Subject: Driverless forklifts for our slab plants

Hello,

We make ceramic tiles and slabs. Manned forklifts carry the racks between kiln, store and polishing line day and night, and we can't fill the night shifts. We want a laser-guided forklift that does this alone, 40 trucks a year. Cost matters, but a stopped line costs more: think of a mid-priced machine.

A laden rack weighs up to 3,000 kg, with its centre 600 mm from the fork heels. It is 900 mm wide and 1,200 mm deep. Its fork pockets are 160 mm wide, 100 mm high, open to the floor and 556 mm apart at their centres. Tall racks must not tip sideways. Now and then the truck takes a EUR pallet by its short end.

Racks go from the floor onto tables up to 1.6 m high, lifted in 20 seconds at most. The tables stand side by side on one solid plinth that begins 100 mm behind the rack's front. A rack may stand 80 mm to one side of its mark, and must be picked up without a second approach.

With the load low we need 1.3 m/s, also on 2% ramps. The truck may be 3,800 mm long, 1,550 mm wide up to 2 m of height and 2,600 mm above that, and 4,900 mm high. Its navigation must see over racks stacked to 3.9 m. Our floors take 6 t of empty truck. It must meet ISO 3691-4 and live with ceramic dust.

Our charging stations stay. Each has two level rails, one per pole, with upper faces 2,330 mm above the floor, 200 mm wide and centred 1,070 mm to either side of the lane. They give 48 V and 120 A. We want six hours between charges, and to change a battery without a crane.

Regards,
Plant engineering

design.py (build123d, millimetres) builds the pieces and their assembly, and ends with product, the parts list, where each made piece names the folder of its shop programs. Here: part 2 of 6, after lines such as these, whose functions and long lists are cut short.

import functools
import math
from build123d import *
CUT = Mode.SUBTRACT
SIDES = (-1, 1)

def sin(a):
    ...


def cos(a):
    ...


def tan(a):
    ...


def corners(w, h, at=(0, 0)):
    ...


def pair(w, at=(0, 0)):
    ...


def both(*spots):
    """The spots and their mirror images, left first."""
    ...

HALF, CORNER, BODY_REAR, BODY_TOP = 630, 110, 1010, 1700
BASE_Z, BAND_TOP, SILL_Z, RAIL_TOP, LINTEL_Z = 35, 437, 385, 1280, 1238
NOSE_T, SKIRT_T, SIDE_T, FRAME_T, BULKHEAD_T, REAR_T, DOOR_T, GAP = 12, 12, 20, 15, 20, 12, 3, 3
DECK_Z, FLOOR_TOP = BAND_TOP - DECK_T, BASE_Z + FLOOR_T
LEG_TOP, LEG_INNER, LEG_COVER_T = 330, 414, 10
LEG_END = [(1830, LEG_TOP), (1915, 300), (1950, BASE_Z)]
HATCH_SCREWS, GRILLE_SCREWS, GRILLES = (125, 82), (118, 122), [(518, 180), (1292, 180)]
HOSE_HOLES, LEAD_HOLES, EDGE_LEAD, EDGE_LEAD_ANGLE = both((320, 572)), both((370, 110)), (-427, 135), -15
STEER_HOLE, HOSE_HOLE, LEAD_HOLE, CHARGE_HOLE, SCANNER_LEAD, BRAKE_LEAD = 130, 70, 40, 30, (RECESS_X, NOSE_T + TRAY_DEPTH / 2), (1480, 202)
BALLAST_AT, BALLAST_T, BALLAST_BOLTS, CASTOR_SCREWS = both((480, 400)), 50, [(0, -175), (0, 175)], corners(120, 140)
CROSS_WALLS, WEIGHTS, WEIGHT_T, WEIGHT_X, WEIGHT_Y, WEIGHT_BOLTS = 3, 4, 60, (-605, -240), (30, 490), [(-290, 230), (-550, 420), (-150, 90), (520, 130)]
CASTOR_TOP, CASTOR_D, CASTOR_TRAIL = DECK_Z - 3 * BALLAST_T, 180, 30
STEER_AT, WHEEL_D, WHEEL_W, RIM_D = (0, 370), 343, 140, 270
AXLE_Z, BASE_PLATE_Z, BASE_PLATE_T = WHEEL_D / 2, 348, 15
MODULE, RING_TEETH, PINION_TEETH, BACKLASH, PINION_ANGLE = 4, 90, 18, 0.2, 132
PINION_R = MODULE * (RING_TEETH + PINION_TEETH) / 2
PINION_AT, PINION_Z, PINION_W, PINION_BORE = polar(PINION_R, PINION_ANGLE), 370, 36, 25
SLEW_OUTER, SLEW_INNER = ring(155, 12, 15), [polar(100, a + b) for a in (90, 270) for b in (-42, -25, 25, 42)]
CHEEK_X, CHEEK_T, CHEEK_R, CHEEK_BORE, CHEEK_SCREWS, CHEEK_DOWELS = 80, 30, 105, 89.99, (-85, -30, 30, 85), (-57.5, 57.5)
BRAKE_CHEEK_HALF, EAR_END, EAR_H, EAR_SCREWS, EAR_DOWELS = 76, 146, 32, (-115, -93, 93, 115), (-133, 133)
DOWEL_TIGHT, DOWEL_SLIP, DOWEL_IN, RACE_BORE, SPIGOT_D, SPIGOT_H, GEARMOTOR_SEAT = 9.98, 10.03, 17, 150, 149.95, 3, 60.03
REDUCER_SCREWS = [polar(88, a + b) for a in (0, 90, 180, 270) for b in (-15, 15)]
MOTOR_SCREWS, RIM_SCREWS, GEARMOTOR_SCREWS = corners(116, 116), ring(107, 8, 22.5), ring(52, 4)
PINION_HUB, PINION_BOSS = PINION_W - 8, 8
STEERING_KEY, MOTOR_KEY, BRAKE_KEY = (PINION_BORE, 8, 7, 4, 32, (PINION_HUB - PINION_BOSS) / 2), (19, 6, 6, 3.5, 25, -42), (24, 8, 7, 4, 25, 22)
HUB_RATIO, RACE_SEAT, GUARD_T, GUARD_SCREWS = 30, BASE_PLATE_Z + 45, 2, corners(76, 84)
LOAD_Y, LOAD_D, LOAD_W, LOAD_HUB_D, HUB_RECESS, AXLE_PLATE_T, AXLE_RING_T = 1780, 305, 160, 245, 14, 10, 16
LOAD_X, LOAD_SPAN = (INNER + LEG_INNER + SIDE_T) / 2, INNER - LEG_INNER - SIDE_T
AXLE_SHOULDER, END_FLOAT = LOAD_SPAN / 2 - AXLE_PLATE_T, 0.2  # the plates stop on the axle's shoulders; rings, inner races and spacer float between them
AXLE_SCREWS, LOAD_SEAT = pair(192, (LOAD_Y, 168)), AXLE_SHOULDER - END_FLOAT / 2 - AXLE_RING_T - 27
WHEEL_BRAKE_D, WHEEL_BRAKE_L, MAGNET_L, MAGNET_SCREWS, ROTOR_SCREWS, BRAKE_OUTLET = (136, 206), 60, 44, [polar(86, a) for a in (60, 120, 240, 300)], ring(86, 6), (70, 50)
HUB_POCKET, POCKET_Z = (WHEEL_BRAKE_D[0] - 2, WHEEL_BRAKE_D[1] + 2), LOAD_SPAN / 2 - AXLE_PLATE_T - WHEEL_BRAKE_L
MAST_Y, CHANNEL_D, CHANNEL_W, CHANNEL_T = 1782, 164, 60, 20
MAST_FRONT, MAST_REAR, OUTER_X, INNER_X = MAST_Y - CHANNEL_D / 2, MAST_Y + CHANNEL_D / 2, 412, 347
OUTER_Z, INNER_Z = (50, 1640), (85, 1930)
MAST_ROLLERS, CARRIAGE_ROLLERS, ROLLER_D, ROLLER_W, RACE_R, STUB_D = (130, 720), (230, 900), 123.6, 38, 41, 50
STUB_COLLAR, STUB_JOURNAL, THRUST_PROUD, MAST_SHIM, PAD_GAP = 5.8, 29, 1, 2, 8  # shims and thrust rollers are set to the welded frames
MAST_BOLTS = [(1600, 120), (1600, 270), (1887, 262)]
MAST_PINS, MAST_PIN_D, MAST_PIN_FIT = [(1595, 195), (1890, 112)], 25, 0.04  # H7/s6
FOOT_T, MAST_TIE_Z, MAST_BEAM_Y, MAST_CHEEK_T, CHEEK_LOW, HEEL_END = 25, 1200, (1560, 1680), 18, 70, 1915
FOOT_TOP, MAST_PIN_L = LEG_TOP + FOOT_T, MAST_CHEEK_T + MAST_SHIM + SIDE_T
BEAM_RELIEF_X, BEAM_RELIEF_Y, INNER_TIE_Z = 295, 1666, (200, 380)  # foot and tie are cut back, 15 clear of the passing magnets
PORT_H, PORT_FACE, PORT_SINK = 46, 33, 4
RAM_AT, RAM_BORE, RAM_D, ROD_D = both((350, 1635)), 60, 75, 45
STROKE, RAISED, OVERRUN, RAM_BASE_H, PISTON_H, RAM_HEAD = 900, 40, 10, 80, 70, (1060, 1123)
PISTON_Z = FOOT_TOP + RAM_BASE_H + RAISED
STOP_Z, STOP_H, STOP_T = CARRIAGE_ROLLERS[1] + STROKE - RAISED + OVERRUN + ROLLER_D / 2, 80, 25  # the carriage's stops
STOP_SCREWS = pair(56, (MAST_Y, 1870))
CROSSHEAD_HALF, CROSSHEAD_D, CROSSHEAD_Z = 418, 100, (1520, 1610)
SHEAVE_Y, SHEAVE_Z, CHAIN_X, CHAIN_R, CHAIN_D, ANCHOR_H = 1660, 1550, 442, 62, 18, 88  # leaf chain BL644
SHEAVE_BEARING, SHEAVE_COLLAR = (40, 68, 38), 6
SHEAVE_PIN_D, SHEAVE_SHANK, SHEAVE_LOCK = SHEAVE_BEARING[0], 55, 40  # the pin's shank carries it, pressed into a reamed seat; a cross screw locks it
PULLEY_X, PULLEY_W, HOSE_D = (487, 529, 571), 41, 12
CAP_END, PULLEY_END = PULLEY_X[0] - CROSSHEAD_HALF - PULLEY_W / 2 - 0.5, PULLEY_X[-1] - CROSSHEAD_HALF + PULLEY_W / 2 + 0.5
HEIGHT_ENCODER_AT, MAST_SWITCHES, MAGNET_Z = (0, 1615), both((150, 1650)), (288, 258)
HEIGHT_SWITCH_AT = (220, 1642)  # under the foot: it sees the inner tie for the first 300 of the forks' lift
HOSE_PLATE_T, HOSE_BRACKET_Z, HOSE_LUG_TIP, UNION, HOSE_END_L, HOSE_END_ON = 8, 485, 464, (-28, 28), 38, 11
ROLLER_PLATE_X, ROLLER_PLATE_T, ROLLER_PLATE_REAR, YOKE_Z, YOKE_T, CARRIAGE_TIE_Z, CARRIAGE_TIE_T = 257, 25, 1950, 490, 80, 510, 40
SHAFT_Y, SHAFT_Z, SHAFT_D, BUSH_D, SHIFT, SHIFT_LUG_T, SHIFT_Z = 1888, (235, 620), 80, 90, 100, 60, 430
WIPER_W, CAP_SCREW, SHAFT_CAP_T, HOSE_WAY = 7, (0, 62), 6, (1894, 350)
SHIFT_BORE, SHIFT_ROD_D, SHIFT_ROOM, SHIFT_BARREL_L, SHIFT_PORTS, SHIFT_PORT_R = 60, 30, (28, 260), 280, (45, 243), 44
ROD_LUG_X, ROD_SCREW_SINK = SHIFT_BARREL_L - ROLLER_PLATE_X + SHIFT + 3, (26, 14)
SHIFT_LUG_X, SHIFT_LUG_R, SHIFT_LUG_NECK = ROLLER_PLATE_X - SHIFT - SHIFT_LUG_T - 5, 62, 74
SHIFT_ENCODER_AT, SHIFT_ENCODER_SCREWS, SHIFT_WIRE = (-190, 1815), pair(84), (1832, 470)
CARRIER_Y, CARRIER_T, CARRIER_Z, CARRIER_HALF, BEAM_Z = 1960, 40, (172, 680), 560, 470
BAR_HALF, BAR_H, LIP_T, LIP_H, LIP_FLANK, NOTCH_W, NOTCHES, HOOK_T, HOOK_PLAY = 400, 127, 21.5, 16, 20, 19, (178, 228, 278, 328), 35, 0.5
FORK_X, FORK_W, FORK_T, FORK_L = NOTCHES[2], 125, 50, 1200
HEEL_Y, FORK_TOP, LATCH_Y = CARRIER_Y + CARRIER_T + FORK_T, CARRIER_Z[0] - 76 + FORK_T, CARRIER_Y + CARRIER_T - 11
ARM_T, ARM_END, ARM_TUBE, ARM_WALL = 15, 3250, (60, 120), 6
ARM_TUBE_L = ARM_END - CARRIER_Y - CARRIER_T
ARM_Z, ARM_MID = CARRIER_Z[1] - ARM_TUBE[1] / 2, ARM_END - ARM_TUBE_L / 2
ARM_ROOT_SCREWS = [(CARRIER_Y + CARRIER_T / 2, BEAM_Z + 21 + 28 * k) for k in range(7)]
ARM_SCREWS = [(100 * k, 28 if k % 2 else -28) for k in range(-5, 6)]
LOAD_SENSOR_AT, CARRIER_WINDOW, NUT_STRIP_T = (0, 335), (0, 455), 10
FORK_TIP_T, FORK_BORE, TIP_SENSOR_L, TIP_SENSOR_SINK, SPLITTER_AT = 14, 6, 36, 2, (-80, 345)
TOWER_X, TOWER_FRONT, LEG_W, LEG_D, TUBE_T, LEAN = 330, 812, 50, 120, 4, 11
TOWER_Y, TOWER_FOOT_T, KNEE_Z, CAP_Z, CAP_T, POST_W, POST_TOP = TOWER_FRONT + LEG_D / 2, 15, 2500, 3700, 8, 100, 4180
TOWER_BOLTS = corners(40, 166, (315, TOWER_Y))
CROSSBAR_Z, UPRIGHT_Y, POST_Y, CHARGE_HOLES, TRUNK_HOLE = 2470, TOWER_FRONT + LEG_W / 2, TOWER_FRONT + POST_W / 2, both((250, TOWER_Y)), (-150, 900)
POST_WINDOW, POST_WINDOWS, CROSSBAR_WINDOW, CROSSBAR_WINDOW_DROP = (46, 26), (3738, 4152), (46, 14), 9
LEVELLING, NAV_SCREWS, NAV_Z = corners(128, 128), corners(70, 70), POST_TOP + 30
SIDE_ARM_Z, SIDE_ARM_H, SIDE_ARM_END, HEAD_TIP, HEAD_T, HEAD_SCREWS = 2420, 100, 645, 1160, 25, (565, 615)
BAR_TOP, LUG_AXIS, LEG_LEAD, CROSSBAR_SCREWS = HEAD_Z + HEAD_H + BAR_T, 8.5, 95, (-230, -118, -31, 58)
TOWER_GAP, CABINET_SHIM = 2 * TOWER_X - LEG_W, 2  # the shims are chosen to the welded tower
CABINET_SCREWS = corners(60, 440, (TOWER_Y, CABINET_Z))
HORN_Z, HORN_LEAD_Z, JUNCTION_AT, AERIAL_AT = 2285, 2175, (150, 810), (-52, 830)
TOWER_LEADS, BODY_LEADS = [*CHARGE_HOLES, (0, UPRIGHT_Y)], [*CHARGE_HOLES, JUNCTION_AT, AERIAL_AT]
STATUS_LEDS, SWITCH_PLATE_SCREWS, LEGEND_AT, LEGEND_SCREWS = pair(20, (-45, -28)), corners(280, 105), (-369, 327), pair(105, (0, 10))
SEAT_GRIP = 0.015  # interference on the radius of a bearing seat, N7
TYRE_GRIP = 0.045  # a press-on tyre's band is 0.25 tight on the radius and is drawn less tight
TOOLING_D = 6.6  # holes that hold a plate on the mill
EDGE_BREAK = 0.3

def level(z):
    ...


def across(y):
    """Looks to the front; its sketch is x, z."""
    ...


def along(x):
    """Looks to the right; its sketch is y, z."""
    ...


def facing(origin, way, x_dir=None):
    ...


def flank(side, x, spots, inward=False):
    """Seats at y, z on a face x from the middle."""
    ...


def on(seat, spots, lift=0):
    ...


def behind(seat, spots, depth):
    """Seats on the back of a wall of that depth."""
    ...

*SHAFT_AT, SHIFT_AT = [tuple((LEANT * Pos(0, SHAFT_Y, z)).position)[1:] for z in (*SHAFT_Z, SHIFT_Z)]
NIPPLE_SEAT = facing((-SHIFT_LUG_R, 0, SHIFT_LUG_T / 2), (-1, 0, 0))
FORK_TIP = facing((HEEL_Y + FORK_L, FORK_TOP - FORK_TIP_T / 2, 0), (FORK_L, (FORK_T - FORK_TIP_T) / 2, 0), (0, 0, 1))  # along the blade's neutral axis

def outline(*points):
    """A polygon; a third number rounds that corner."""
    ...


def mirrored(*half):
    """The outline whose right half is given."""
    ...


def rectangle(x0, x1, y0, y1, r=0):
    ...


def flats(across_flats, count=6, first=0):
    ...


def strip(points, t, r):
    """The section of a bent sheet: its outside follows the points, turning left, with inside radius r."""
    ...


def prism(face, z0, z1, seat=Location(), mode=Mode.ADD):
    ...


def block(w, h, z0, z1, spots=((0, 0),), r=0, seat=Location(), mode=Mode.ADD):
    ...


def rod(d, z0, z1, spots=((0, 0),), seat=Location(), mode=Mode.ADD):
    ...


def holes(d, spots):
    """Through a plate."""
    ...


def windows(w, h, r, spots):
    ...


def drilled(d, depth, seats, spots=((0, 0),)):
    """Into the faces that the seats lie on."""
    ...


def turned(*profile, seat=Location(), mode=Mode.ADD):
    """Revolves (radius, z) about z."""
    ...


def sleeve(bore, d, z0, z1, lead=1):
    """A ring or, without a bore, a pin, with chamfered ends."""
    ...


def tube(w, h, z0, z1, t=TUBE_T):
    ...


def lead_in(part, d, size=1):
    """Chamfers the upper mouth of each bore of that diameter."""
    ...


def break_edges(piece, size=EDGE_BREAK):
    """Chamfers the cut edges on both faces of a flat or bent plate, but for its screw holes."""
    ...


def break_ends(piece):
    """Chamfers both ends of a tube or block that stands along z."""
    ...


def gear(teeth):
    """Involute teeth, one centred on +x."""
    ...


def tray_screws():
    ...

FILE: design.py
def make_ballast_plate():
    with BuildPart() as plate:
        block(240, 420, 0, BALLAST_T, r=15)
        holes(22, BALLAST_BOLTS)
        holes(12, CASTOR_SCREWS)
    return plate.part


def make_deck_weight():
    (left, right), (front, rear) = WEIGHT_X, WEIGHT_Y
    with BuildPart() as weight:
        prism(outline((left, front, 85), (right, front, 15), (right, rear, 15), (left, rear, 15)), 0, WEIGHT_T)
        holes(17.5, WEIGHT_BOLTS[:2])
        holes(74, [LEAD_HOLES[0], (BALLAST_AT[0][0], BALLAST_AT[0][1] + BALLAST_BOLTS[0][1])])
    return weight.part


def make_nose_weight():
    """Lies behind the doors, clear of the steering's screws and the power pack."""
    left, right, front = WEIGHT_X[1] + 10, -WEIGHT_X[0], WEIGHT_Y[0]
    with BuildPart() as weight:
        prism(outline((left, front, 15), (right, front, 85), (right, 205, 15), (-20, 205, 15), (-65, 152, 15), (left, 152, 15)), 0, WEIGHT_T)
        holes(17.5, WEIGHT_BOLTS[2:])
        holes(20, tray_screws())
        holes(74, [SCANNER_LEAD, LEAD_HOLES[1]])
    return weight.part


def make_castor_plate():
    with BuildPart() as plate:
        block(150, 170, CASTOR_TOP - 12, CASTOR_TOP, r=12)
        rod(110, CASTOR_TOP - 36, CASTOR_TOP - 12)
        turned((0, CASTOR_TOP - 36), (30.05, CASTOR_TOP - 36), (30.05, CASTOR_TOP - 26), (40.05, CASTOR_TOP - 26), (40.05, CASTOR_TOP - 14), (0, CASTOR_TOP - 14), mode=CUT)
        rod(13.5, CASTOR_TOP - 12, CASTOR_TOP, CASTOR_SCREWS, mode=CUT)
    return plate.part


def make_castor_fork():
    # The castor's spring presses with 1 kN and gives 15 mm; it isn't drawn
    crown = CASTOR_TOP - 36.1
    with BuildPart() as fork:
        turned((0, crown - 24), (50, crown - 24), (50, crown), (30, crown), (30, crown + 10.15), (40, crown + 10.15), (40, crown + 22), (0, crown + 22))
        for x in (-46, 36):
            prism(outline((-30, crown - 12), (CASTOR_TRAIL - 26, 64, 22), (CASTOR_TRAIL + 30, 64, 22), (45, crown - 12)), x, x + 10, along(0))
        block(92, 75, crown - 24, crown - 12, [(0, 7.5)])
        rod(25, -46, 46, [(CASTOR_TRAIL, CASTOR_D / 2)], along(0))
    return fork.part


def make_castor_wheel():
    with BuildPart() as wheel:
        turned((12.55, -35.8), (30, -35.8), (36, -15), (66, -15), (70, -35), (90, -35, 6), (90, 35, 6), (70, 35), (66, 15), (36, 15), (30, 35.8), (12.55, 35.8))
    return wheel.part


def make_hatch():
    with BuildPart() as hatch:
        block(145, 105, 0, 2, r=5)
        holes(5.5, corners(*HATCH_SCREWS))
        holes(12, [(0, 0)])
    return hatch.part


def make_skirt_grille():
    with BuildPart() as grille:
        block(135, 140, 0, 2, r=4)
        holes(4.5, corners(*GRILLE_SCREWS))
        windows(92, 8, 3.5, [(0, 21 * k) for k in range(-2, 3)])
    return grille.part


def blank_plate(w, h, screws=()):
    with BuildPart() as plate:
        block(w, h, 0, 1, r=3)
        break_edges(plate)
        if screws:
            holes(5.5, screws)
    return plate.part


def make_rating_plate():
    return blank_plate(275, 70)


def make_legend_plate():
    return blank_plate(188, 40, LEGEND_SCREWS)


def make_warning_plate():
    return blank_plate(188, 198)


def make_towing_eye():
    """DIN 580 M16."""
    with BuildPart() as eye:
        turned((0, -27), (8, -27), (8, 0), (17.5, 0), (17.5, 6), (11, 13), (0, 13))
        with Locations(Pos(0, 0, 31) * Rot(0, 90, 0) * Rot(0, 0, 90)):
            Torus(24.5, 7)
    return eye.part


# ---- Drive module
def make_slewing_ring():
    with BuildPart() as outer:
        prism(gear(RING_TEETH), PINION_Z, DECK_Z)
        turned((0, PINION_Z), (130.1, PINION_Z), (130.1, 382), (136, 388), (130.1, 394), (130.1, DECK_Z), (0, DECK_Z), mode=CUT)
        rod(12, DECK_Z - 32, DECK_Z, SLEW_OUTER, mode=CUT)
    return outer.part


def make_slewing_race():
    foot = BASE_PLATE_Z + BASE_PLATE_T
    with BuildPart() as inner:
        turned((RACE_BORE / 2, foot + 1), (RACE_BORE / 2 + 1, foot), (130, foot), (130, 382), (135.9, 388), (130, 394), (130, 405), (RACE_BORE / 2, 405))
        rod(13.5, foot, 405, SLEW_INNER, mode=CUT)
        rod(20, RACE_SEAT, 405, SLEW_INNER, mode=CUT)
    return inner.part


def cheek_screws(places=CHEEK_SCREWS, side=-1):
    """Over the motor's cheek, or on side 1 over the brake's."""
    return [(side * (CHEEK_X + CHEEK_T / 2), y) for y in places]


def make_base_plate():
    """The race's spigot and the gearmotor's seat set the gears' centre distance."""
    with BuildPart() as plate:
        rod(310, 0, BASE_PLATE_T)
        rod(SPIGOT_D, BASE_PLATE_T, BASE_PLATE_T + SPIGOT_H)
        block(PINION_R, 136, 0, BASE_PLATE_T, [(PINION_R / 2, 0)], seat=Rot(0, 0, PINION_ANGLE))
        rod(136, 0, BASE_PLATE_T, [PINION_AT])
        prism(rectangle(0, CHEEK_X + CHEEK_T + 4, -EAR_END, EAR_END, 15), 0, BASE_PLATE_T)
        windows(54, 210, 10, [(0, 0)])  # way for the motor's cables
        holes(GEARMOTOR_SEAT, [PINION_AT])
        holes(DOWEL_SLIP, cheek_screws(CHEEK_DOWELS) + cheek_screws(EAR_DOWELS, 1))
        holes(8, [(PINION_AT[0] + u, PINION_AT[1] + v) for u, v in GEARMOTOR_SCREWS])
        holes(12, SLEW_INNER + cheek_screws(EAR_SCREWS, 1))
        holes(5, GUARD_SCREWS)
        with Locations(*on(level(BASE_PLATE_T), cheek_screws())):
            CounterSinkHole(13.5 / 2, 26.9 / 2, counter_sink_angle=90)
    return plate.part


def make_cable_guard():
    """Keeps the motor's cables off the tyre."""
    with BuildPart() as guard:
        prism(strip([(125, -40), (55, 0), (-55, 0), (-125, -40)], GUARD_T, GUARD_T), -48, 48, along(0))
        drilled(5.5, GUARD_T, [level(0)], GUARD_SCREWS)
    return guard.part


def make_wheel_cheek(stock=0):
    """Its top edge is milled square with the seat; two dowels place it on the base plate."""
    top = BASE_PLATE_Z - AXLE_Z
    edge = lambda places: [facing((y, top, CHEEK_T / 2), (0, 1, 0)) for y in places]
    with BuildPart() as cheek:
        prism(rectangle(-CHEEK_R, CHEEK_R, 0, top + stock), 0, CHEEK_T)
        rod(2 * CHEEK_R, 0, CHEEK_T)
        holes(CHEEK_BORE, [(0, 0)])
        lead_in(cheek, CHEEK_BORE)
        holes(11, REDUCER_SCREWS)
        holes(10, MOTOR_SCREWS)
        holes(TOOLING_D, both((60, 115), (68, -36)))
        if not stock:
            drilled(12, 34, edge(CHEEK_SCREWS))
            drilled(DOWEL_TIGHT, DOWEL_IN + 4, edge(CHEEK_DOWELS))
    return cheek.part


def make_brake_cheek(stock=0):
    """Carries the hub's bearing and the brake; its top edge is milled square with the seat."""
    top, w = BASE_PLATE_Z - AXLE_Z, BRAKE_CHEEK_HALF
    edge = lambda places: [facing((y, top, CHEEK_T / 2), (0, 1, 0)) for y in places]
    with BuildPart() as cheek:
        prism(mirrored((w, -w, 14), (w, top - EAR_H, 6), (EAR_END, top - EAR_H), (EAR_END, top + stock)), 0, CHEEK_T)
        holes(CHEEK_BORE, [(0, 0)])
        lead_in(cheek, CHEEK_BORE)
        holes(10, MOTOR_SCREWS)
        holes(TOOLING_D, both((55, 115), (62, -30)))
        if not stock:
            drilled(13.5, EAR_H, edge(EAR_SCREWS))
            drilled(DOWEL_TIGHT, EAR_H, edge(EAR_DOWELS))
    return cheek.part


def make_cheek_dowel():
    """ISO 8735; it is drawn out by the thread in its lower end."""
    with BuildPart() as pin:
        sleeve(0, 10, 0, 45)
        rod(6, 0, 10, mode=CUT)
    return pin.part


def make_dowel():
    with BuildPart() as pin:
        sleeve(0, 10, 0, 30)
    return pin.part


def key_seat(d, w, h, deep, length, z, seat=Location(), mode=CUT):
    block(w, length, d / 2 - deep, d / 2 - deep + h, [(0, z)], w / 2 - 0.1, seat * along(0), mode)


def keyway(key, z0, z1, seat=Location()):
    d, w, h, deep, *_ = key
    prism(rectangle(0, d / 2 - deep + h + 0.3, -w / 2, w / 2), z0, z1, seat, CUT)


def parallel_key(key):
    with BuildPart() as bar:
        key_seat(*key, mode=Mode.ADD)
    return bar.part


def make_reducer_housing():
    with BuildPart() as housing:
        turned((15, -CHEEK_X - 12), (44, -CHEEK_X - 12), (44.97, -CHEEK_X - 11), (44.97, -CHEEK_X), (100, -CHEEK_X), (100, -60), (75, -60), (75, -4), (79, 0), (79, 10), (15, 10))
        rod(10, -CHEEK_X, -62, REDUCER_SCREWS, mode=CUT)
    return housing.part


def make_reducer_carrier():
    with BuildPart() as carrier:
        turned((75.05, -58), (95, -58), (95, -20), (118, -20), (118, 0), (94.98, 0), (94.98, 38), (93, 40), (30, 40), (30, 86), (25.01, 86), (25.01, 105), (24, 106), (14.05, 106), (14.05, 30), (18.05, 30), (18.05, 20), (14.05, 20), (14.05, 10.05), (79.05, 10.05), (79.05, 0), (75.05, -4))
        rod(10, -20, 0, RIM_SCREWS, mode=CUT)
    return carrier.part


def make_reducer_sun():
    with BuildPart() as sun:
        turned((9.5, -88), (14, -88), (14, 20.1), (18, 20.1), (18, 29.9), (14, 29.9), (14, 110), (12, 112), (12, 147), (0, 147), (0, -50), (9.5, -50))
        keyway(MOTOR_KEY, -88, -50, Rot(0, 0, 180))
        key_seat(*BRAKE_KEY, level(CHEEK_X + CHEEK_T))
    return sun.part


def make_drive_rim():
    r, w = RIM_D / 2, WHEEL_W / 2
    with BuildPart() as rim:
        turned((121, -w), (r - 1, -w), (r, 1 - w), (r, w - 1), (r - 1, w), (121, w), (120, w - 1), (120, 20), (95, 20), (95, 1), (96, 0), (120, 0), (120, 1 - w))
        rod(11, 0, 20, RIM_SCREWS, mode=CUT)
    return rim.part


def tyre(d, bore, width):
    with BuildPart() as band:
        turned((bore / 2 - TYRE_GRIP, -width / 2), (bore / 2 + 6, -width / 2), (d / 2, 5 - width / 2, 6), (d / 2, width / 2 - 5, 6), (bore / 2 + 6, width / 2), (bore / 2 - TYRE_GRIP, width / 2))
    return band.part


def make_drive_tyre():
    return tyre(WHEEL_D, RIM_D, WHEEL_W)


def race(bore, d, width, outer):
    """One ring of a ball bearing, from z = 0; the balls stand as a ridge on the inner ring."""
    middle, play = bore / 2 + (d - bore) / 6, 0.03 * outer
    track = [(middle + play, 0), (middle + play, width / 2 - 4), (middle + 4 + play, width / 2), (middle + play, width / 2 + 4), (middle + play, width)]
    edge = d / 2 if outer else bore / 2
    with BuildPart() as bearing:
        turned(*track, (edge, width), (edge, 0))
    return bearing.part


def flanged_case(case_d, z0, z1):
    """A square flange on z = 0 and a round case above it."""
    block(150, 150, 0, 14, r=12)
    holes(11, MOTOR_SCREWS)
    rod(case_d, 14, z1)
    rod(CHEEK_BORE - 0.04, z0, 0)


def make_traction_stator():
    with BuildPart() as stator:
        flanged_case(140, -10, 222)
        prism(flats(146, 8, 22.5), 50, 190)
        block(60, 20, 110, 180, [(0, 80)], 4)  # terminal box
        turned((0, -10), (12.05, -10), (12.05, 30), (42.5, 30), (42.5, 175), (12.05, 175), (12.05, 205), (0, 205), mode=CUT)
    return stator.part


def make_traction_rotor():
    with BuildPart() as rotor:
        turned((0, -58), (9.5, -58), (9.5, -22), (12, -22), (12, 30.1), (42, 30.1), (42, 174.9), (12, 174.9), (12, 204), (0, 204))
        key_seat(*MOTOR_KEY)
    return rotor.part


def make_brake_magnet():
    with BuildPart() as magnet:
        flanged_case(136, -4, 72)
        fillet(magnet.edges().filter_by(GeomType.CIRCLE).sort_by(Axis.Z)[-1], 6)
        turned((0, -4), (36, -4), (36, 0), (22, 0), (22, 24.9), (56, 24.9), (56, 37.1), (16, 37.1), (16, 42), (0, 42), mode=CUT)
        rod(6.6, 44, 72, pair(90), mode=CUT)  # two M6 screws draw the armature off by hand
    return magnet.part


def make_brake_disc():
    with BuildPart() as disc:
        turned((12, 9), (13, 8), (21, 8), (21, 25), (55, 25), (55, 37), (12, 37))
        keyway(BRAKE_KEY, 8, 37)
    return disc.part


def make_steering_gearmotor():
    """Its flange's face is z = 0."""
    with BuildPart() as case:
        turned((0, -115), (40, -115), (40, -12), (62, -12), (62, 0), (30, 0), (30, 11), (29, 12), (0, 12))
        block(80, 80, -235, -115, r=8)
        rod(70, -255, -235)
        rod(9, -12, 0, GEARMOTOR_SCREWS, mode=CUT)
        turned((0, -40), (25.05, -40), (25.05, -20), (15.05, -20), (15.05, 12), (0, 12), mode=CUT)
    return case.part


def make_steering_shaft():
    teeth, r = PINION_Z - BASE_PLATE_Z, PINION_BORE / 2 - 0.005
    seat, end = teeth - PINION_BOSS, teeth + PINION_HUB - 0.5
    with BuildPart() as shaft:
        turned((0, -39.9), (25, -39.9), (25, -20.1), (15, -20.1), (15, seat), (r, seat), (r, end - 1), (r - 1, end), (0, end))
        key_seat(*STEERING_KEY, level(teeth))
        rod(8, end - 20, end, mode=CUT)
    return shaft.part


def pinion_hub():
    b = PINION_BORE / 2
    turned((0, -PINION_BOSS), (21.5, -PINION_BOSS), (22, 0.5 - PINION_BOSS), (22, 0), (0, 0))
    turned((0, -PINION_BOSS), (b + 1, -PINION_BOSS), (b, 1 - PINION_BOSS), (b, PINION_HUB), (19, PINION_HUB), (19, PINION_W - 0.5), (19.5, PINION_W), (0, PINION_W), mode=CUT)


def pinion_blank():
    with BuildPart() as blank:
        rod(MODULE * (PINION_TEETH + 2), 0, PINION_W)
        pinion_hub()
    return blank.part


def make_steering_pinion():
    with BuildPart() as pinion:
        prism(gear(PINION_TEETH), 0, PINION_W)
        pinion_hub()
        keyway(STEERING_KEY, -PINION_BOSS, PINION_W)
    return pinion.part


def washer(bore, d, t):
    with BuildPart() as disc:
        rod(d, 0, t)
        holes(bore, [(0, 0)])
    return disc.part


def grommet(hole, wall):
    """In a wall whose outer face is z = 0."""
    r = hole / 2
    with BuildPart() as rubber:
        turned((r - 3, 2), (r + 3, 2, 1), (r + 3, 0), (r, 0), (r, -wall), (r + 1, -wall), (r, -wall - 3), (r - 3, -wall - 3))
    return rubber.part


def make_switch_magnet():
    with BuildPart() as magnet:
        block(30, 20, 0, 4, r=2)
    return magnet.part


def make_stop_post():
    with BuildPart() as post:
        sleeve(0, 30, BASE_PLATE_Z - DECK_Z, 0)
        rod(12, -34, 0, mode=CUT)
    return post.part


def make_steering_switch():
    with BuildPart() as switch:
        rod(12, BASE_PLATE_Z + BASE_PLATE_T + 3 - BAND_TOP, 0)
        prism(flats(17), 0, 4)
        rod(11, 4, 20)
    return switch.part


# ---- Load wheels
def load_hub_blank():
    r, w, face = LOAD_HUB_D / 2, LOAD_W / 2, LOAD_W / 2 - HUB_RECESS
    with BuildPart() as hub:
        half = [(r, w - 1), (r - 1, w), (107, w), (106, w - 1), (106, face), (56, face), (55 - SEAT_GRIP, face - 1), (55 - SEAT_GRIP, LOAD_SEAT), (49, LOAD_SEAT)]
        turned(*half, *[(a, -z) for a, z in half[::-1]])
    return hub.part


def annulus(diameters, z0, z1, mode=Mode.ADD):
    inner, outer = diameters[0] / 2, diameters[1] / 2
    turned((inner, z0), (outer, z0), (outer, z1), (inner, z1), mode=mode)


def make_load_hub():
    with BuildPart() as hub:
        add(load_hub_blank())
        annulus(HUB_POCKET, POCKET_Z, LOAD_W / 2, CUT)
        rod(9, -LOAD_W / 2, POCKET_Z, ROTOR_SCREWS, mode=CUT)
    return hub.part


def make_wheel_brake_rotor():
    """From the floor of the hub's pocket."""
    with BuildPart() as rotor:
        annulus(WHEEL_BRAKE_D, 0, WHEEL_BRAKE_L - MAGNET_L - 0.2)
        annulus((WHEEL_BRAKE_D[0], WHEEL_BRAKE_D[0] + 12), 0, 36)
        rod(8, 0, 15, ROTOR_SCREWS, mode=CUT)
    return rotor.part


def make_wheel_brake_magnet():
    with BuildPart() as magnet:
        annulus(WHEEL_BRAKE_D, WHEEL_BRAKE_L - MAGNET_L, WHEEL_BRAKE_L)
        rod(WHEEL_BRAKE_D[0] + 12.4, 0, 36.2, mode=CUT)
        rod(8, WHEEL_BRAKE_L - 15, WHEEL_BRAKE_L, MAGNET_SCREWS, mode=CUT)
    return magnet.part


def make_load_tyre():
    return tyre(LOAD_D, LOAD_HUB_D, LOAD_W)


def make_load_axle():
    """The plates are pressed home on its shoulders."""
    end, shoulder = LOAD_SPAN / 2 - 0.5, AXLE_SHOULDER
    with BuildPart() as axle:
        half = [(25, shoulder - 0.3), (24.7, shoulder), (22.53, shoulder), (22.53, end - 1), (21.53, end), (0, end)]
        turned(*half, *[(r, -z) for r, z in half[::-1]])
    return axle.part


def make_axle_spacer():
    """Between the inner races; as long as the hub is between its shoulders, or up to 0.1 longer."""
    with BuildPart() as spacer:
        sleeve(50.5, 62, -LOAD_SEAT, LOAD_SEAT)
    return spacer.part


def make_axle_plate():
    """The wheel lies on its upper face; its top edge bears under the outrigger's cover."""
    top, (u, v) = LEG_TOP - LEG_COVER_T - LOAD_D / 2, BRAKE_OUTLET
    with BuildPart() as plate:
        prism(mirrored((65, -98), (118, -20), (118, 80), (40, top)), 0, AXLE_PLATE_T)
        windows(72, 12, 5.5, both((u + 28, v)))  # way for the brake's lead
        holes(45, [(0, 0)])
        lead_in(plate, 45)
        holes(TOOLING_D, [*both((60, -30)), (0, 130)])
        holes(10, [(y - LOAD_Y, z - LOAD_D / 2) for y, z in AXLE_SCREWS])
        with Locations(*behind(Location(), MAGNET_SCREWS, 0)):
            CounterSinkHole(9 / 2, 17.9 / 2, counter_sink_angle=90)
    return plate.part

# ---- Mast
def channel(length, stubs=(), screws=()):
    """Its back lies on y = 0."""
    with BuildPart() as upright:
        prism(rectangle(-CHANNEL_D / 2, CHANNEL_D / 2, 0, CHANNEL_W), 0, length)
        prism(rectangle(CHANNEL_T - CHANNEL_D / 2, CHANNEL_D / 2 - CHANNEL_T, CHANNEL_T, CHANNEL_W), 0, length, mode=CUT)
        roots = upright.edges().filter_by(Axis.Z).group_by(Axis.Y)[1]
        chamfer(upright.edges() - roots, EDGE_BREAK)
        for z in stubs:
            drilled(STUB_D, CHANNEL_T, [across(0)], [(0, z)])
        for at in screws:
            drilled(13.5, CHANNEL_T, [across(0)], [at])
    return upright.part


def make_outer_upright():
    return channel(OUTER_Z[1] - OUTER_Z[0])


def make_inner_upright():
    return channel(INNER_Z[1] - INNER_Z[0], [z - INNER_Z[0] for z in MAST_ROLLERS], [(y - MAST_Y, z - INNER_Z[0]) for y, z in STOP_SCREWS])


def make_carriage_stop():
    """Screwed into the top of the inner channel once the carriage is in"""
    with BuildPart() as stop:
        block(CHANNEL_D - 2 * CHANNEL_T - 12, STOP_H, 0, STOP_T, [(MAST_Y, STOP_Z + STOP_H / 2)], 4)
        holes(12, STOP_SCREWS)
    return stop.part


def mast_side(front, rear, top, t, pin_seat=MAST_PIN_D):
    """A plate at the outer upright's foot, with the holes that fall in it. The joint's faces are masked from the paint."""
    with BuildPart() as side:
        prism(rectangle(front, rear, CHEEK_LOW, top), 0, t)
        holes(22, MAST_BOLTS)
        holes(pin_seat, MAST_PINS)
        holes(11, AXLE_SCREWS)
    return side.part


def make_mast_cheek():
    return mast_side(MAST_BEAM_Y[0], MAST_FRONT, LEG_TOP, MAST_CHEEK_T)


def make_mast_heel():
    return mast_side(MAST_REAR, HEEL_END, LEG_END[1][1], MAST_CHEEK_T)


def make_mast_shim():
    return mast_side(MAST_BEAM_Y[0], HEEL_END, LEG_END[1][1], MAST_SHIM, MAST_PIN_D + 2)


def make_mast_pin(stock=0):
    """It is drawn out by its thread, which ends short of the joint"""
    with BuildPart() as pin:
        sleeve(0, MAST_PIN_D + MAST_PIN_FIT + 2 * stock, 0, MAST_PIN_L, 1 + stock)
        rod(12, 0, 15, mode=CUT)
    return pin.part


def make_mast_foot():
    front, rear = MAST_BEAM_Y
    with BuildPart() as foot:
        prism(mirrored((520, front, 25), (520, 1825, 25), (OUTER_X, 1825), (OUTER_X, MAST_FRONT), (INNER_X + 8, MAST_FRONT), (INNER_X + 8, rear - 3), (BEAM_RELIEF_X + 20, rear - 3),
                       (BEAM_RELIEF_X, BEAM_RELIEF_Y)), 0, FOOT_T)
        break_edges(foot)
        holes(13.5, RAM_AT)
        holes(5, [(HEIGHT_ENCODER_AT[0] + u, HEIGHT_ENCODER_AT[1] + v) for u, v in corners(110, 60)] + pair(56, HEIGHT_SWITCH_AT))
    return foot.part


def make_mast_tie():
    (front, rear), (x, y), notch = MAST_BEAM_Y, RAM_AT[1], RAM_D / 2 + 1
    with BuildPart() as tie:
        prism(mirrored((478, front, 15), (478, 1635, 15), (OUTER_X, rear), (OUTER_X, MAST_FRONT), (x + notch, MAST_FRONT), (x + notch, y - notch, notch - 1), (x - notch, y - notch, notch - 1), (x - notch, BEAM_RELIEF_Y)), 0, FOOT_T)
        break_edges(tie)
        holes(22, both((CHAIN_X, SHEAVE_Y - CHAIN_R)))
        holes(16, [HEIGHT_ENCODER_AT])
        holes(5, [p for at in MAST_SWITCHES for p in pair(50, at)])
    return tie.part


def make_tie_gusset():
    with BuildPart() as gusset:
        prism(outline((MAST_FRONT, MAST_TIE_Z), (1575, MAST_TIE_Z), (1575, MAST_TIE_Z - 20), (MAST_FRONT - 20, MAST_TIE_Z - 140), (MAST_FRONT, MAST_TIE_Z - 140)), 0, FRAME_T)
    return gusset.part


def make_inner_tie():
    with BuildPart() as tie:
        prism(rectangle(10 - INNER_X, INNER_X - 10, *INNER_TIE_Z), 0, FRAME_T)
        break_edges(tie)
    return tie.part


def make_mast_ear():
    top = INNER_Z[1]
    with BuildPart() as ear:
        prism(outline((MAST_FRONT, top), (1575, top, 45), (1575, top - 95, 45), (MAST_FRONT - 45, top - 165), (MAST_FRONT, top - 165)), 0, SIDE_T)
        holes(30, [(1630, top - 58)])
    return ear.part


def make_crosshead():
    """z runs across the truck from the middle, x rearward from the sheaves' axis."""
    front, low = MAST_FRONT - PAD_GAP - CROSSHEAD_D - SHEAVE_Y, CROSSHEAD_Z[0] - SHEAVE_Z
    high, r, pilot, deep = CROSSHEAD_Z[1] - SHEAVE_Z, SHEAVE_PIN_D / 2, (SHEAVE_PIN_D - 0.3) / 2, SHEAVE_SHANK + 2
    with BuildPart() as beam:
        prism(rectangle(front, front + CROSSHEAD_D, low, high), -CROSSHEAD_HALF, CROSSHEAD_HALF)
        break_ends(beam)
        for end in (level(CROSSHEAD_HALF), level(-CROSSHEAD_HALF) * Rot(180, 0, 0)):
            turned((0, 0), (r, 0), (r, -deep), (pilot, -deep), (0, -deep - pilot / tan(59)), seat=end, mode=CUT)
        drilled(11, high, [facing((0, high, s * (CROSSHEAD_HALF - SHEAVE_LOCK)), (0, 1, 0)) for s in SIDES])
        drilled(17.5, 90, [facing((y - SHEAVE_Y, low, x), (0, -1, 0)) for x, y in RAM_AT])
    return beam.part


def make_crosshead_pad():
    """Holds the crosshead clear of the outer mast."""
    with BuildPart() as pad:
        block(CHANNEL_W - 16, 130, 0, PAD_GAP, r=4)
    return pad.part


def stub(d, shank, fit, collar, rim, journal, stock=0):
    """fit: how far the shank's radius stands over its seat's."""
    r = d / 2
    turned((0, -shank - stock), (r + fit - 1 - stock, -shank - stock), (r + fit, 1 - shank), (r + fit, 0), (rim - 0.5, 0), (rim, 0.5), (rim, collar - 0.5), (rim - 0.5, collar),
           (r + 0.01, collar), (r + 0.01, collar + journal - 1), (r - 1, collar + journal), (0, collar + journal))


def make_roller_stub(stock=0):
    """Its shank fills the web. It is welded at both faces, and the weld in the thrust rollers' track is ground flush."""
    with BuildPart() as pin:
        stub(STUB_D, CHANNEL_T, -0.1, STUB_COLLAR, STUB_D / 2 + 6, STUB_JOURNAL, stock)
    return pin.part


def make_roller_race():
    """The inner ring of a combined bearing, whose closed end carries the side-thrust roller."""
    # The thrust roller is drawn as one with the ring
    middle = ROLLER_W / 2
    with BuildPart() as inner:
        turned((0, 0), (RACE_R, 0), (RACE_R, middle - 4), (RACE_R + 4, middle), (RACE_R, middle + 4), (RACE_R, ROLLER_W - 3), (0, ROLLER_W - 3))
        rod(24, -9, 9, [(0, ROLLER_W + THRUST_PROUD - 12)], along(0))
        rod(STUB_D, 0, STUB_JOURNAL + 0.5, mode=CUT)
    return inner.part


def make_mast_roller():
    middle, bore = ROLLER_W / 2, RACE_R + 0.03
    with BuildPart() as roller:
        turned((bore, 0), (ROLLER_D / 2, 0, 0.8), (ROLLER_D / 2, ROLLER_W, 0.8), (bore, ROLLER_W), (bore, middle + 4), (bore + 4, middle), (bore, middle - 4))
    return roller.part


def make_sheave_pin():
    with BuildPart() as pin:
        stub(SHEAVE_PIN_D, SHEAVE_SHANK, 0.025, SHEAVE_COLLAR, 24, SHEAVE_BEARING[2] - 0.5)
        rod(16, 3, CAP_END, mode=CUT)
        rod(10, -SHEAVE_PIN_D, SHEAVE_PIN_D, [(0, -SHEAVE_LOCK)], across(0), CUT)
    return pin.part


def make_sheave():
    """Its flanges stand above the chain."""
    tread, rim, seat = CHAIN_R - CHAIN_D / 2, CHAIN_R + CHAIN_D / 2 + 3, SHEAVE_BEARING[1] / 2 - SEAT_GRIP
    with BuildPart() as sheave:
        turned((31, 4), (32, 3), (rim - 0.5, 3), (rim, 3.5), (rim, 7), (tread, 7), (tread, 41), (rim, 41), (rim, 44.5), (rim - 0.5, 45), (seat + 1, 45), (seat, 44), (seat, SHEAVE_COLLAR), (31, SHEAVE_COLLAR))
    return sheave.part


def make_pin_cap():
    t = CAP_END - SHEAVE_COLLAR - SHEAVE_BEARING[2]
    with BuildPart() as cap:
        turned((8.75, 0), (32, 0), (32, t - 1), (24, t - 1), (24, t), (8.75, t))
    return cap.part


def make_pulley_axle():
    with BuildPart() as axle:
        turned((8.75, CAP_END), (24.5, CAP_END), (25, CAP_END + 0.5), (25, PULLEY_END), (32, PULLEY_END), (32, PULLEY_END + 5), (31, PULLEY_END + 6), (8.75, PULLEY_END + 6))
    return axle.part


def make_hose_pulley():
    w, tread = PULLEY_W / 2, CHAIN_R - HOSE_D / 2
    with BuildPart() as pulley:
        half = [(tread, 12), (66, 12), (66, w - 2), (64, w), (26.1, w), (25.1, w - 1)]
        turned(*half, *[(r, -z) for r, z in half[::-1]])
    return pulley.part


def make_chain_anchor():
    """A threaded stud with a clevis and the first links of the leaf chain."""
    with BuildPart() as anchor:
        rod(20, -YOKE_T - 28, 26)
        block(30, 22, 26, 68, r=3)
        for x in (-14, -4, 7):
            block(CHAIN_D, 37, x, x + 7, [(0, ANCHOR_H - 18.5)], 8.5, along(0))
        rod(8, -16, 16, [(0, ANCHOR_H - 28), (0, ANCHOR_H - 9)], along(0))
    return anchor.part


def make_hose_bracket():
    y = SHEAVE_Y - CHAIN_R
    with BuildPart() as bracket:
        prism(strip([(y + 55, FOOT_TOP), (y + 55, HOSE_BRACKET_Z), (y - 25, HOSE_BRACKET_Z)], HOSE_PLATE_T, 12), -PULLEY_X[-1] - 26, 26 - PULLEY_X[0], along(0))
        drilled(20.5, HOSE_PLATE_T, [level(HOSE_BRACKET_Z)], [(-x, y) for x in PULLEY_X])
    return bracket.part


def make_hose_tab():
    """On the side of the hose lug: it holds the unions with both their ends in the open"""
    y = SHEAVE_Y + CHAIN_R
    with BuildPart() as tab:
        prism(outline((-HOSE_LUG_TIP, y - 28), (-HOSE_LUG_TIP, y + 90), (-PULLEY_X[-1] - 26, y + 28, 15), (-PULLEY_X[-1] - 26, y - 28, 15)), 0, HOSE_PLATE_T)
        holes(20.5, [(-x, y) for x in PULLEY_X])
    return tab.part


def make_hose_fitting():
    """A bulkhead union, ISO 8434-1 12S; a hose's nut goes on each end."""
    with BuildPart() as fitting:
        prism(flats(27, first=30), 0, 12)
        rod(20, *UNION)
        rod(8, *UNION, mode=CUT)
    return fitting.part


def make_hose_end():
    """Swivel nut and crimped ferrule; the union's end lies at z = 0."""
    with BuildPart() as end:
        prism(flats(24, first=30), -HOSE_END_ON, 5)
        rod(17, 5, HOSE_END_L - HOSE_END_ON)
        rod(20, -HOSE_END_ON, 0, mode=CUT)
        rod(6, 0, HOSE_END_L, mode=CUT)
    return end.part


def make_cable_gland():
    with BuildPart() as gland:
        prism(flats(24, first=30), 0, 18)
        turned((0, -15), (10, -15), (10, 24), (8, 28), (0, 28))
        rod(HOSE_D, -15, 28, mode=CUT)
    return gland.part


def make_height_encoder():
    with BuildPart() as encoder:
        block(126, 76, 0, 4, r=4)
        holes(5.5, corners(110, 60))
        block(80, 76, 4, 100, r=6)
        rod(58, 40, 85, [(0, 58)], along(0))
        rod(14, 100, 118)
    return encoder.part


def make_height_switch():
    """Its face looks along -y."""
    with BuildPart() as switch:
        block(72, 30, 0, 4, r=3)
        holes(5.5, pair(56))
        block(40, 66, 0, 40, r=3)
    return switch.part


def make_mast_switch():
    with BuildPart() as switch:
        block(66, 30, 0, 4, r=3)
        holes(5.5, pair(50))
        block(34, 40, 0, 85, r=3)
    return switch.part


# ---- Lift cylinders
def make_ram_barrel():
    """From its foot. The seals, wear rings and wiper inside it aren't drawn"""
    r, b, (head, top), room = RAM_D / 2, RAM_BORE / 2 + 0.05, RAM_HEAD, RAM_BASE_H + STROKE + PISTON_H
    with BuildPart() as barrel:
        turned((0, 0), (r - 1, 0), (r, 1), (r, head), (42, head + 4), (42, top - 1), (41, top), (ROD_D / 2 + 0.05, top), (ROD_D / 2 + 0.05, room), (b, room), (b, RAM_BASE_H), (0, RAM_BASE_H))
        rod(12, 0, 26, mode=CUT)
        drilled(PORT_FACE, PORT_SINK, [across(-r)], [(0, PORT_H)])
        drilled(20.96, 24, [across(-r)], [(0, PORT_H)])  # port G1/2
        drilled(10, r, [across(-r)], [(0, PORT_H)])
        rod(14, 37, RAM_BASE_H, mode=CUT)
        drilled(4, r, [across(-r)], [(0, room - 4)])  # filtered vent
    return barrel.part


def make_piston_rod():
    """From the piston's underside."""
    end = CROSSHEAD_Z[0] - PISTON_Z
    with BuildPart() as ram:
        turned((0, 0), (RAM_BORE / 2, 0), (RAM_BORE / 2, PISTON_H), (ROD_D / 2, PISTON_H), (ROD_D / 2, end - 2), (ROD_D / 2 - 1, end), (8, end), (8, end - 40), (0, end - 40))
    return ram.part


def make_burst_valve():
    with BuildPart() as valve:
        prism(flats(27), 0, 25)
        rod(20.96, -12, 36)
        rod(10, -12, 36, mode=CUT)
    return valve.part


# ---- Carriage
def make_roller_plate():
    top = CARRIAGE_ROLLERS[1] + 50
    with BuildPart() as plate:
        prism(outline((1718, 170, 20), (ROLLER_PLATE_REAR + 9, 170, 20), (ROLLER_PLATE_REAR, 685, 20), (1840, top, 20), (1718, top, 20)), 0, ROLLER_PLATE_T)
        break_edges(plate)
        holes(SHAFT_D + 0.4, SHAFT_AT)  # too long for the mill: the shafts' seats are cut, not bored
        holes(STUB_D, [(MAST_Y, z) for z in CARRIAGE_ROLLERS])
        holes(17.5, [SHIFT_AT])
        holes(10, [(y + CAP_SCREW[0], z + CAP_SCREW[1]) for y, z in SHAFT_AT])
        holes(56, [HOSE_WAY])
    return plate.part


def make_carriage_tie():
    with BuildPart() as tie:
        prism(rectangle(-ROLLER_PLATE_X, ROLLER_PLATE_X, 1760, 1930), 0, CARRIAGE_TIE_T)
        rod(5, 0, 18, [(SHIFT_ENCODER_AT[0] + u, SHIFT_ENCODER_AT[1] + v) for u, v in SHIFT_ENCODER_SCREWS], mode=CUT)
    return tie.part


def chain_lug(tip, corner):
    """The right-hand one; turned over, it is the left."""
    x, y, rear = ROLLER_PLATE_X + ROLLER_PLATE_T, SHEAVE_Y + CHAIN_R, MAST_REAR + 7
    with BuildPart() as lug:
        prism(outline((x, ROLLER_PLATE_REAR - 6), (x, rear), (CROSSHEAD_HALF + 2, rear, 15), (CROSSHEAD_HALF + 2, y - 28), (tip, y - 28, *corner), (tip, y + 100), (480, 1885), (OUTER_X + 10, ROLLER_PLATE_REAR - 6)), 0, YOKE_T)
        break_ends(lug)
        holes(22, [(CHAIN_X, y)])
    return lug.part


def make_chain_lug():
    return chain_lug(475, [15])


def make_hose_lug():
    return chain_lug(HOSE_LUG_TIP, [])


def make_guide_shaft():
    length = 2 * (ROLLER_PLATE_X + ROLLER_PLATE_T)
    with BuildPart() as shaft:
        rod(SHAFT_D, 0, length)
        drilled(12, 30, [level(length), Rot(180, 0, 0)])
    return shaft.part


def make_shaft_cap():
    """Screwed to the shaft's end and to the roller plate, behind the uprights."""
    with BuildPart() as cap:
        prism(rectangle(-17, 17, -24, CAP_SCREW[1] + 16, 8), 0, SHAFT_CAP_T)
        holes(13.5, [(0, 0)])
        holes(11, [CAP_SCREW])
    return cap.part


def make_shift_lug():
    with BuildPart() as lug:
        prism(rectangle(0, CARRIER_Y - SHAFT_Y, -SHIFT_LUG_NECK / 2, SHIFT_LUG_NECK / 2), 0, SHIFT_LUG_T)
        rod(2 * SHIFT_LUG_R, 0, SHIFT_LUG_T)
        holes(BUSH_D, [(0, 0)])
        lead_in(lug, BUSH_D)
        drilled(6, 12, [NIPPLE_SEAT])
        drilled(5, SHIFT_LUG_R, [NIPPLE_SEAT])
    return lug.part


def make_shift_bush():
    with BuildPart() as bush:
        sleeve(SHAFT_D + 0.3, BUSH_D + 0.09, WIPER_W, SHIFT_LUG_T - WIPER_W)
        rod(SHAFT_D + 2.3, SHIFT_LUG_T / 2 - 2, SHIFT_LUG_T / 2 + 2, mode=CUT)  # grease groove
        drilled(3, SHIFT_LUG_R, [NIPPLE_SEAT])
    return bush.part


def make_shaft_wiper():
    """Its case is pressed into the lug, whose face is z = 0; the lip leans outward."""
    r, case = SHAFT_D / 2, BUSH_D / 2 + 0.04
    with BuildPart() as wiper:
        turned((r + 1.5, -WIPER_W), (case, -WIPER_W), (case, 0), (r + 3, 0), (r + 3, -3), (r + 1, 0), (r, 0), (r + 1.5, -4))
    return wiper.part


def make_grease_nipple():
    with BuildPart() as nipple:
        prism(flats(7), 0, 3)
        turned((0, -6), (3, -6), (3, 3), (2.4, 5.5), (3.25, 7.5), (2, 10), (0, 10))
    return nipple.part


def make_rod_lug(blank=False):
    """Its root bears the stalled cylinder's 45 kN at 185 MPa. The screw's head is sunk, to clear the roller plate."""
    with BuildPart() as lug:
        prism(outline((CARRIER_Y - SHAFT_Y, -100), (CARRIER_Y - SHAFT_Y, 70), (-72, 56, 8), (-72, 24, 8), (-28, -28, 15)), 0, ROLLER_PLATE_T)  # its nose takes the draw wire
        holes(17.5, [(0, 0)])
        if not blank:
            drilled(*ROD_SCREW_SINK, [level(ROLLER_PLATE_T)])
    return lug.part


def make_shift_encoder():
    """Its foot lies on XY; the wire leaves along x."""
    with BuildPart() as encoder:
        block(98, 60, 0, 4, r=4)
        holes(5.5, SHIFT_ENCODER_SCREWS)
        block(64, 60, 4, 60, r=6)
        rod(12, 32, 44, [(SHIFT_ENCODER_AT[1] - SHIFT_WIRE[0], CARRIAGE_TIE_Z - SHIFT_WIRE[1])], along(0))
        rod(14, 60, 74, pair(30))  # sockets: the line from the truck, and on to the load sensor
    return encoder.part


def make_shift_barrel():
    (floor, head), r, b, gland = SHIFT_ROOM, SHIFT_BORE / 2 + 6, SHIFT_BORE / 2 + 0.05, SHIFT_ROD_D / 2 + 0.05
    with BuildPart() as barrel:
        turned((8, 0), (r, 0), (r, SHIFT_BARREL_L - 2), (r - 2, SHIFT_BARREL_L), (gland, SHIFT_BARREL_L), (gland, head), (b, head), (b, floor), (0, floor), (0, 22), (8, 22))
        rod(22, b + 2, SHIFT_PORT_R, [(0, z) for z in SHIFT_PORTS], facing((0, 0, 0), (0, -1, 0)))  # ports G3/8
    return barrel.part


def make_shift_rod():
    end, low, high = ROLLER_PLATE_X + ROD_LUG_X, SHIFT_ROOM[0] + SHIFT, SHIFT_ROOM[1] - SHIFT
    with BuildPart() as ram:
        turned((0, low), (SHIFT_BORE / 2, low), (SHIFT_BORE / 2, high), (SHIFT_ROD_D / 2, high), (SHIFT_ROD_D / 2, end), (8, end), (8, end - 26), (0, end - 26))
    return ram.part


def make_fork_carrier():
    """The plate between the two carriage bars, with a wing for each arm."""
    low, high, top = CARRIER_Z[0] + BAR_H, CARRIER_Z[1] - BAR_H, CARRIER_Z[1]
    with BuildPart() as carrier:
        prism(mirrored((BAR_HALF, low), (BAR_HALF, BEAM_Z, 20), (CARRIER_HALF, BEAM_Z), (CARRIER_HALF, top), (BAR_HALF, top), (BAR_HALF, high)), 0, CARRIER_T)
        windows(200, 130, 30, [CARRIER_WINDOW])
        break_edges(carrier)
        rod(5, 0, 18, pair(50, LOAD_SENSOR_AT), mode=CUT)
        drilled(5, 18, [level(CARRIER_T)], pair(50, SPLITTER_AT))
        drilled(12, 32, [facing((s * CARRIER_HALF, z, CARRIER_T / 2), (s, 0, 0)) for s in SIDES for _, z in ARM_ROOT_SCREWS])
    return carrier.part


def lip(edge, way, play=0, depth=LIP_H):
    """The flank of a carriage bar's lip, as y and z from its tip; way is 1 at the top."""
    tip = CARRIER_Y + CARRIER_T - LIP_T - play
    return [(tip, edge), (tip - depth * tan(LIP_FLANK), edge - way * depth)]


def carriage_bar(edge, way):
    back, root = CARRIER_Y + CARRIER_T, edge - way * BAR_H
    prism(outline((back, root), (back, edge), *lip(edge, way), (CARRIER_Y, edge - way * LIP_H), (CARRIER_Y, root)), -BAR_HALF, BAR_HALF, along(0))


def make_upper_bar():
    with BuildPart() as bar:
        carriage_bar(CARRIER_Z[1], 1)
        block(NOTCH_W, 3 * CARRIER_T, CARRIER_Z[1] - LIP_H, CARRIER_Z[1], both(*[(x, CARRIER_Y) for x in NOTCHES]), mode=CUT)
    return bar.part


def make_lower_bar():
    """A fork goes on and off at the slot in its middle."""
    with BuildPart() as bar:
        carriage_bar(CARRIER_Z[0], -1)
        block(FORK_W + 10, 3 * CARRIER_T, CARRIER_Z[0], CARRIER_Z[0] + 2 * LIP_H + 4, [(0, CARRIER_Y)], mode=CUT)
    return bar.part


def make_fork():
    (low, top), back, tip, nose, finger = CARRIER_Z, HEEL_Y - FORK_T, HEEL_Y + FORK_L, CARRIER_Y - 2, LIP_H - 2
    under = low - 2 * HOOK_PLAY
    with BuildPart() as fork:
        prism(outline((back, FORK_TOP - FORK_T, 45), (HEEL_Y + 250, FORK_TOP - FORK_T), (tip, FORK_TOP - FORK_TIP_T), (tip, FORK_TOP), (HEEL_Y, FORK_TOP, 25), (HEEL_Y, top + HOOK_T, 20), (nose, top + HOOK_T, 8), (nose, top - finger),
                      *lip(top, 1, HOOK_PLAY, finger)[::-1], (back, top), (back, under), *lip(under, -1, HOOK_PLAY, finger), (nose, under + finger), (nose, under - 28, 8), (back, under - 28)), -FORK_W / 2, FORK_W / 2)
        fillet(fork.edges().filter_by(Axis.Y).group_by(Axis.X)[-1], 35)
        drilled(20, HOOK_T, [facing((LATCH_Y, top + HOOK_T, 0), (0, 1, 0))])
        drilled(8, TIP_SENSOR_SINK + TIP_SENSOR_L, [FORK_TIP])
        drilled(FORK_BORE, FORK_L + FORK_T, [FORK_TIP])
    return fork.part


def make_tip_sensor():
    """Screwed home on the step in the fork's bore, with thread locker"""
    with BuildPart() as sensor:
        sleeve(0, 8, -TIP_SENSOR_L, 0, 0.5)
    return sensor.part


def make_sensor_splitter():
    """Gathers the two tip sensors and the load sensor."""
    with BuildPart() as splitter:
        block(66, 30, 0, 4, r=3)
        holes(5.5, pair(50))
        block(34, 56, 0, 16, r=3)
    return splitter.part


def make_fork_latch():
    """A sprung pin in a threaded bush; it drops into a notch of the upper bar."""
    with BuildPart() as latch:
        turned((0, -HOOK_T - 12), (7, -HOOK_T - 12), (8, -HOOK_T - 11), (8, 5 - HOOK_T), (10, 5 - HOOK_T), (10, 0), (5, 0), (5, 14), (15, 16), (15, 26, 4), (0, 26))
        prism(flats(24), 0, 8)
    return latch.part


def make_arm_plate():
    top = CARRIER_Z[1]
    with BuildPart() as plate:
        prism(outline((CARRIER_Y, top), (CARRIER_Y, BEAM_Z), (2030, BEAM_Z), (2085, top - 132), (ARM_END, top - 132, 10), (ARM_END, top, 10)), 0, ARM_T)
        holes(13.5, ARM_ROOT_SCREWS)
        holes(9, [(ARM_MID + u, ARM_Z + v) for u, v in ARM_SCREWS])
    return plate.part


def make_arm_tube():
    with BuildPart() as arm:
        tube(*ARM_TUBE, -ARM_TUBE_L / 2, ARM_TUBE_L / 2, ARM_WALL)
        break_ends(arm)
        drilled(9, ARM_WALL, [along(ARM_TUBE[0] / 2)], [(v, u) for u, v in ARM_SCREWS])
    return arm.part


def make_nut_strip():
    with BuildPart() as bar:
        block(ARM_TUBE_L - 40, 90, 0, NUT_STRIP_T, r=5)
        holes(8, ARM_SCREWS)
    return bar.part


def make_load_sensor():
    with BuildPart() as sensor:
        block(66, 30, 0, 4, r=3)
        holes(5.5, pair(50))
        block(30, 54, 0, 34, r=3)
        rod(18, 34, 37)
    return sensor.part


# ---- Tower
TOWER_Z = BODY_TOP + TOWER_FOOT_T
UPPER_LEG_L = (CAP_Z - KNEE_Z) / cos(LEAN)


def mitre(z, angle, keep):
    split(bisect_by=Plane((0, 0, z), z_dir=(-sin(angle), 0, cos(angle))), keep=keep)


def make_tower_foot():
    with BuildPart() as foot:
        block(90, 200, 0, TOWER_FOOT_T, [(-10, 0)], 8)
        holes(12, [(x - TOWER_X, y - TOWER_Y) for x, y in TOWER_BOLTS])
    return foot.part


def make_lower_leg():
    with BuildPart() as leg:
        tube(LEG_W, LEG_D, 0, KNEE_Z - TOWER_Z + 10)
        mitre(KNEE_Z - TOWER_Z, LEAN / 2, Keep.BOTTOM)
        drilled(11, TUBE_T, flank(-1, LEG_W / 2, [(y - TOWER_Y, z - TOWER_Z) for y, z in CABINET_SCREWS]))
        drilled(11, TUBE_T, flank(1, LEG_W / 2, [(0, HORN_Z - TOWER_Z)]))
        drilled(16, LEG_W, flank(1, LEG_W / 2, [(0, HORN_LEAD_Z - TOWER_Z)]))
    return leg.part


def make_rivet_nut():
    with BuildPart() as nut:
        sleeve(8, 11, -16, 0, 0.3)
    return nut.part


def make_upper_leg():
    with BuildPart() as leg:
        tube(LEG_W, LEG_D, -10, UPPER_LEG_L + 10)
        mitre(0, -LEAN / 2, Keep.TOP)
        mitre(UPPER_LEG_L, -LEAN, Keep.BOTTOM)
        drilled(24, LEG_W, [along(LEG_W / 2)], [(0, LEG_LEAD)])
    return leg.part


def make_crossbar():
    with BuildPart() as bar:
        tube(LEG_W, LEG_D, -TOWER_GAP / 2, TOWER_GAP / 2)
        break_ends(bar)
        drilled(24, LEG_W, [along(LEG_W / 2)], [(y - TOWER_Y, x) for x, y in TOWER_LEADS])
        drilled(5, TUBE_T, [across(-LEG_D / 2)], [(0, x) for x in CROSSBAR_SCREWS])
        block(*CROSSBAR_WINDOW[::-1], -TUBE_T, 0, [(CROSSBAR_WINDOW_DROP, 0)], 5.5, across(-LEG_D / 2), CUT)  # the scanner's cables are guided down through it
    return bar.part


def make_middle_upright():
    with BuildPart() as upright:
        tube(LEG_W, LEG_W, 0, CAP_Z - CROSSBAR_Z - LEG_W / 2)
    return upright.part


def make_tower_cap():
    with BuildPart() as cap:
        block(254, LEG_D + 4, 0, CAP_T, r=6)
        holes(26, [(0, UPRIGHT_Y - TOWER_Y)])
    return cap.part


def make_post():
    with BuildPart() as post:
        tube(POST_W, POST_W, 0, POST_TOP - CAP_Z - CAP_T)
        block(*POST_WINDOW, -TUBE_T, 0, [(0, z - CAP_Z - CAP_T) for z in POST_WINDOWS], 5.5, across(-POST_W / 2), CUT)
    return post.part


def make_window_grommet():
    """It grips the scanner's two cables."""
    w, h = POST_WINDOW
    with BuildPart() as rubber:
        block(w + 6, h + 6, 0, 2, r=8.5)
        block(w, h, -TUBE_T, 0, r=5.5)
        block(w + 2, h + 2, -TUBE_T - 2, -TUBE_T, r=6.5)
        rod(6, -TUBE_T - 2, 2, pair(8), mode=CUT)
    return rubber.part


def make_post_plate():
    with BuildPart() as plate:
        block(150, 150, 0, CAP_T, r=10)
        holes(6, LEVELLING)
    return plate.part


def make_levelling_plate():
    with BuildPart() as plate:
        block(150, 150, 0, 6, r=10)
        holes(6.6, LEVELLING + NAV_SCREWS)
    return plate.part


def make_levelling_sleeve():
    return washer(7, 12, NAV_Z - 6 - POST_TOP - CAP_T)


def make_navigation_scanner():
    with BuildPart() as scanner:
        block(116, 120, 0, 130, r=34)
        rod(6, 0, 14, NAV_SCREWS, mode=CUT)
        rod(16, 55, 70, [(0, 30), (0, 52)], along(0))  # data and supply
    return scanner.part


def make_navigation_head():
    with BuildPart() as head:
        turned((0, 130), (66, 130), (66, 146, 3), (36, 172), (31, 172), (31, 210, 8), (0, 210))
    return head.part


def make_side_arm():
    with BuildPart() as arm:
        root = TOWER_X + LEG_W / 2
        tube(LEG_W, SIDE_ARM_H, 0, SIDE_ARM_END - root)
        break_ends(arm)
        drilled(9, TUBE_T, [along(LEG_W / 2)], [(0, x - root) for x in HEAD_SCREWS])
    return arm.part
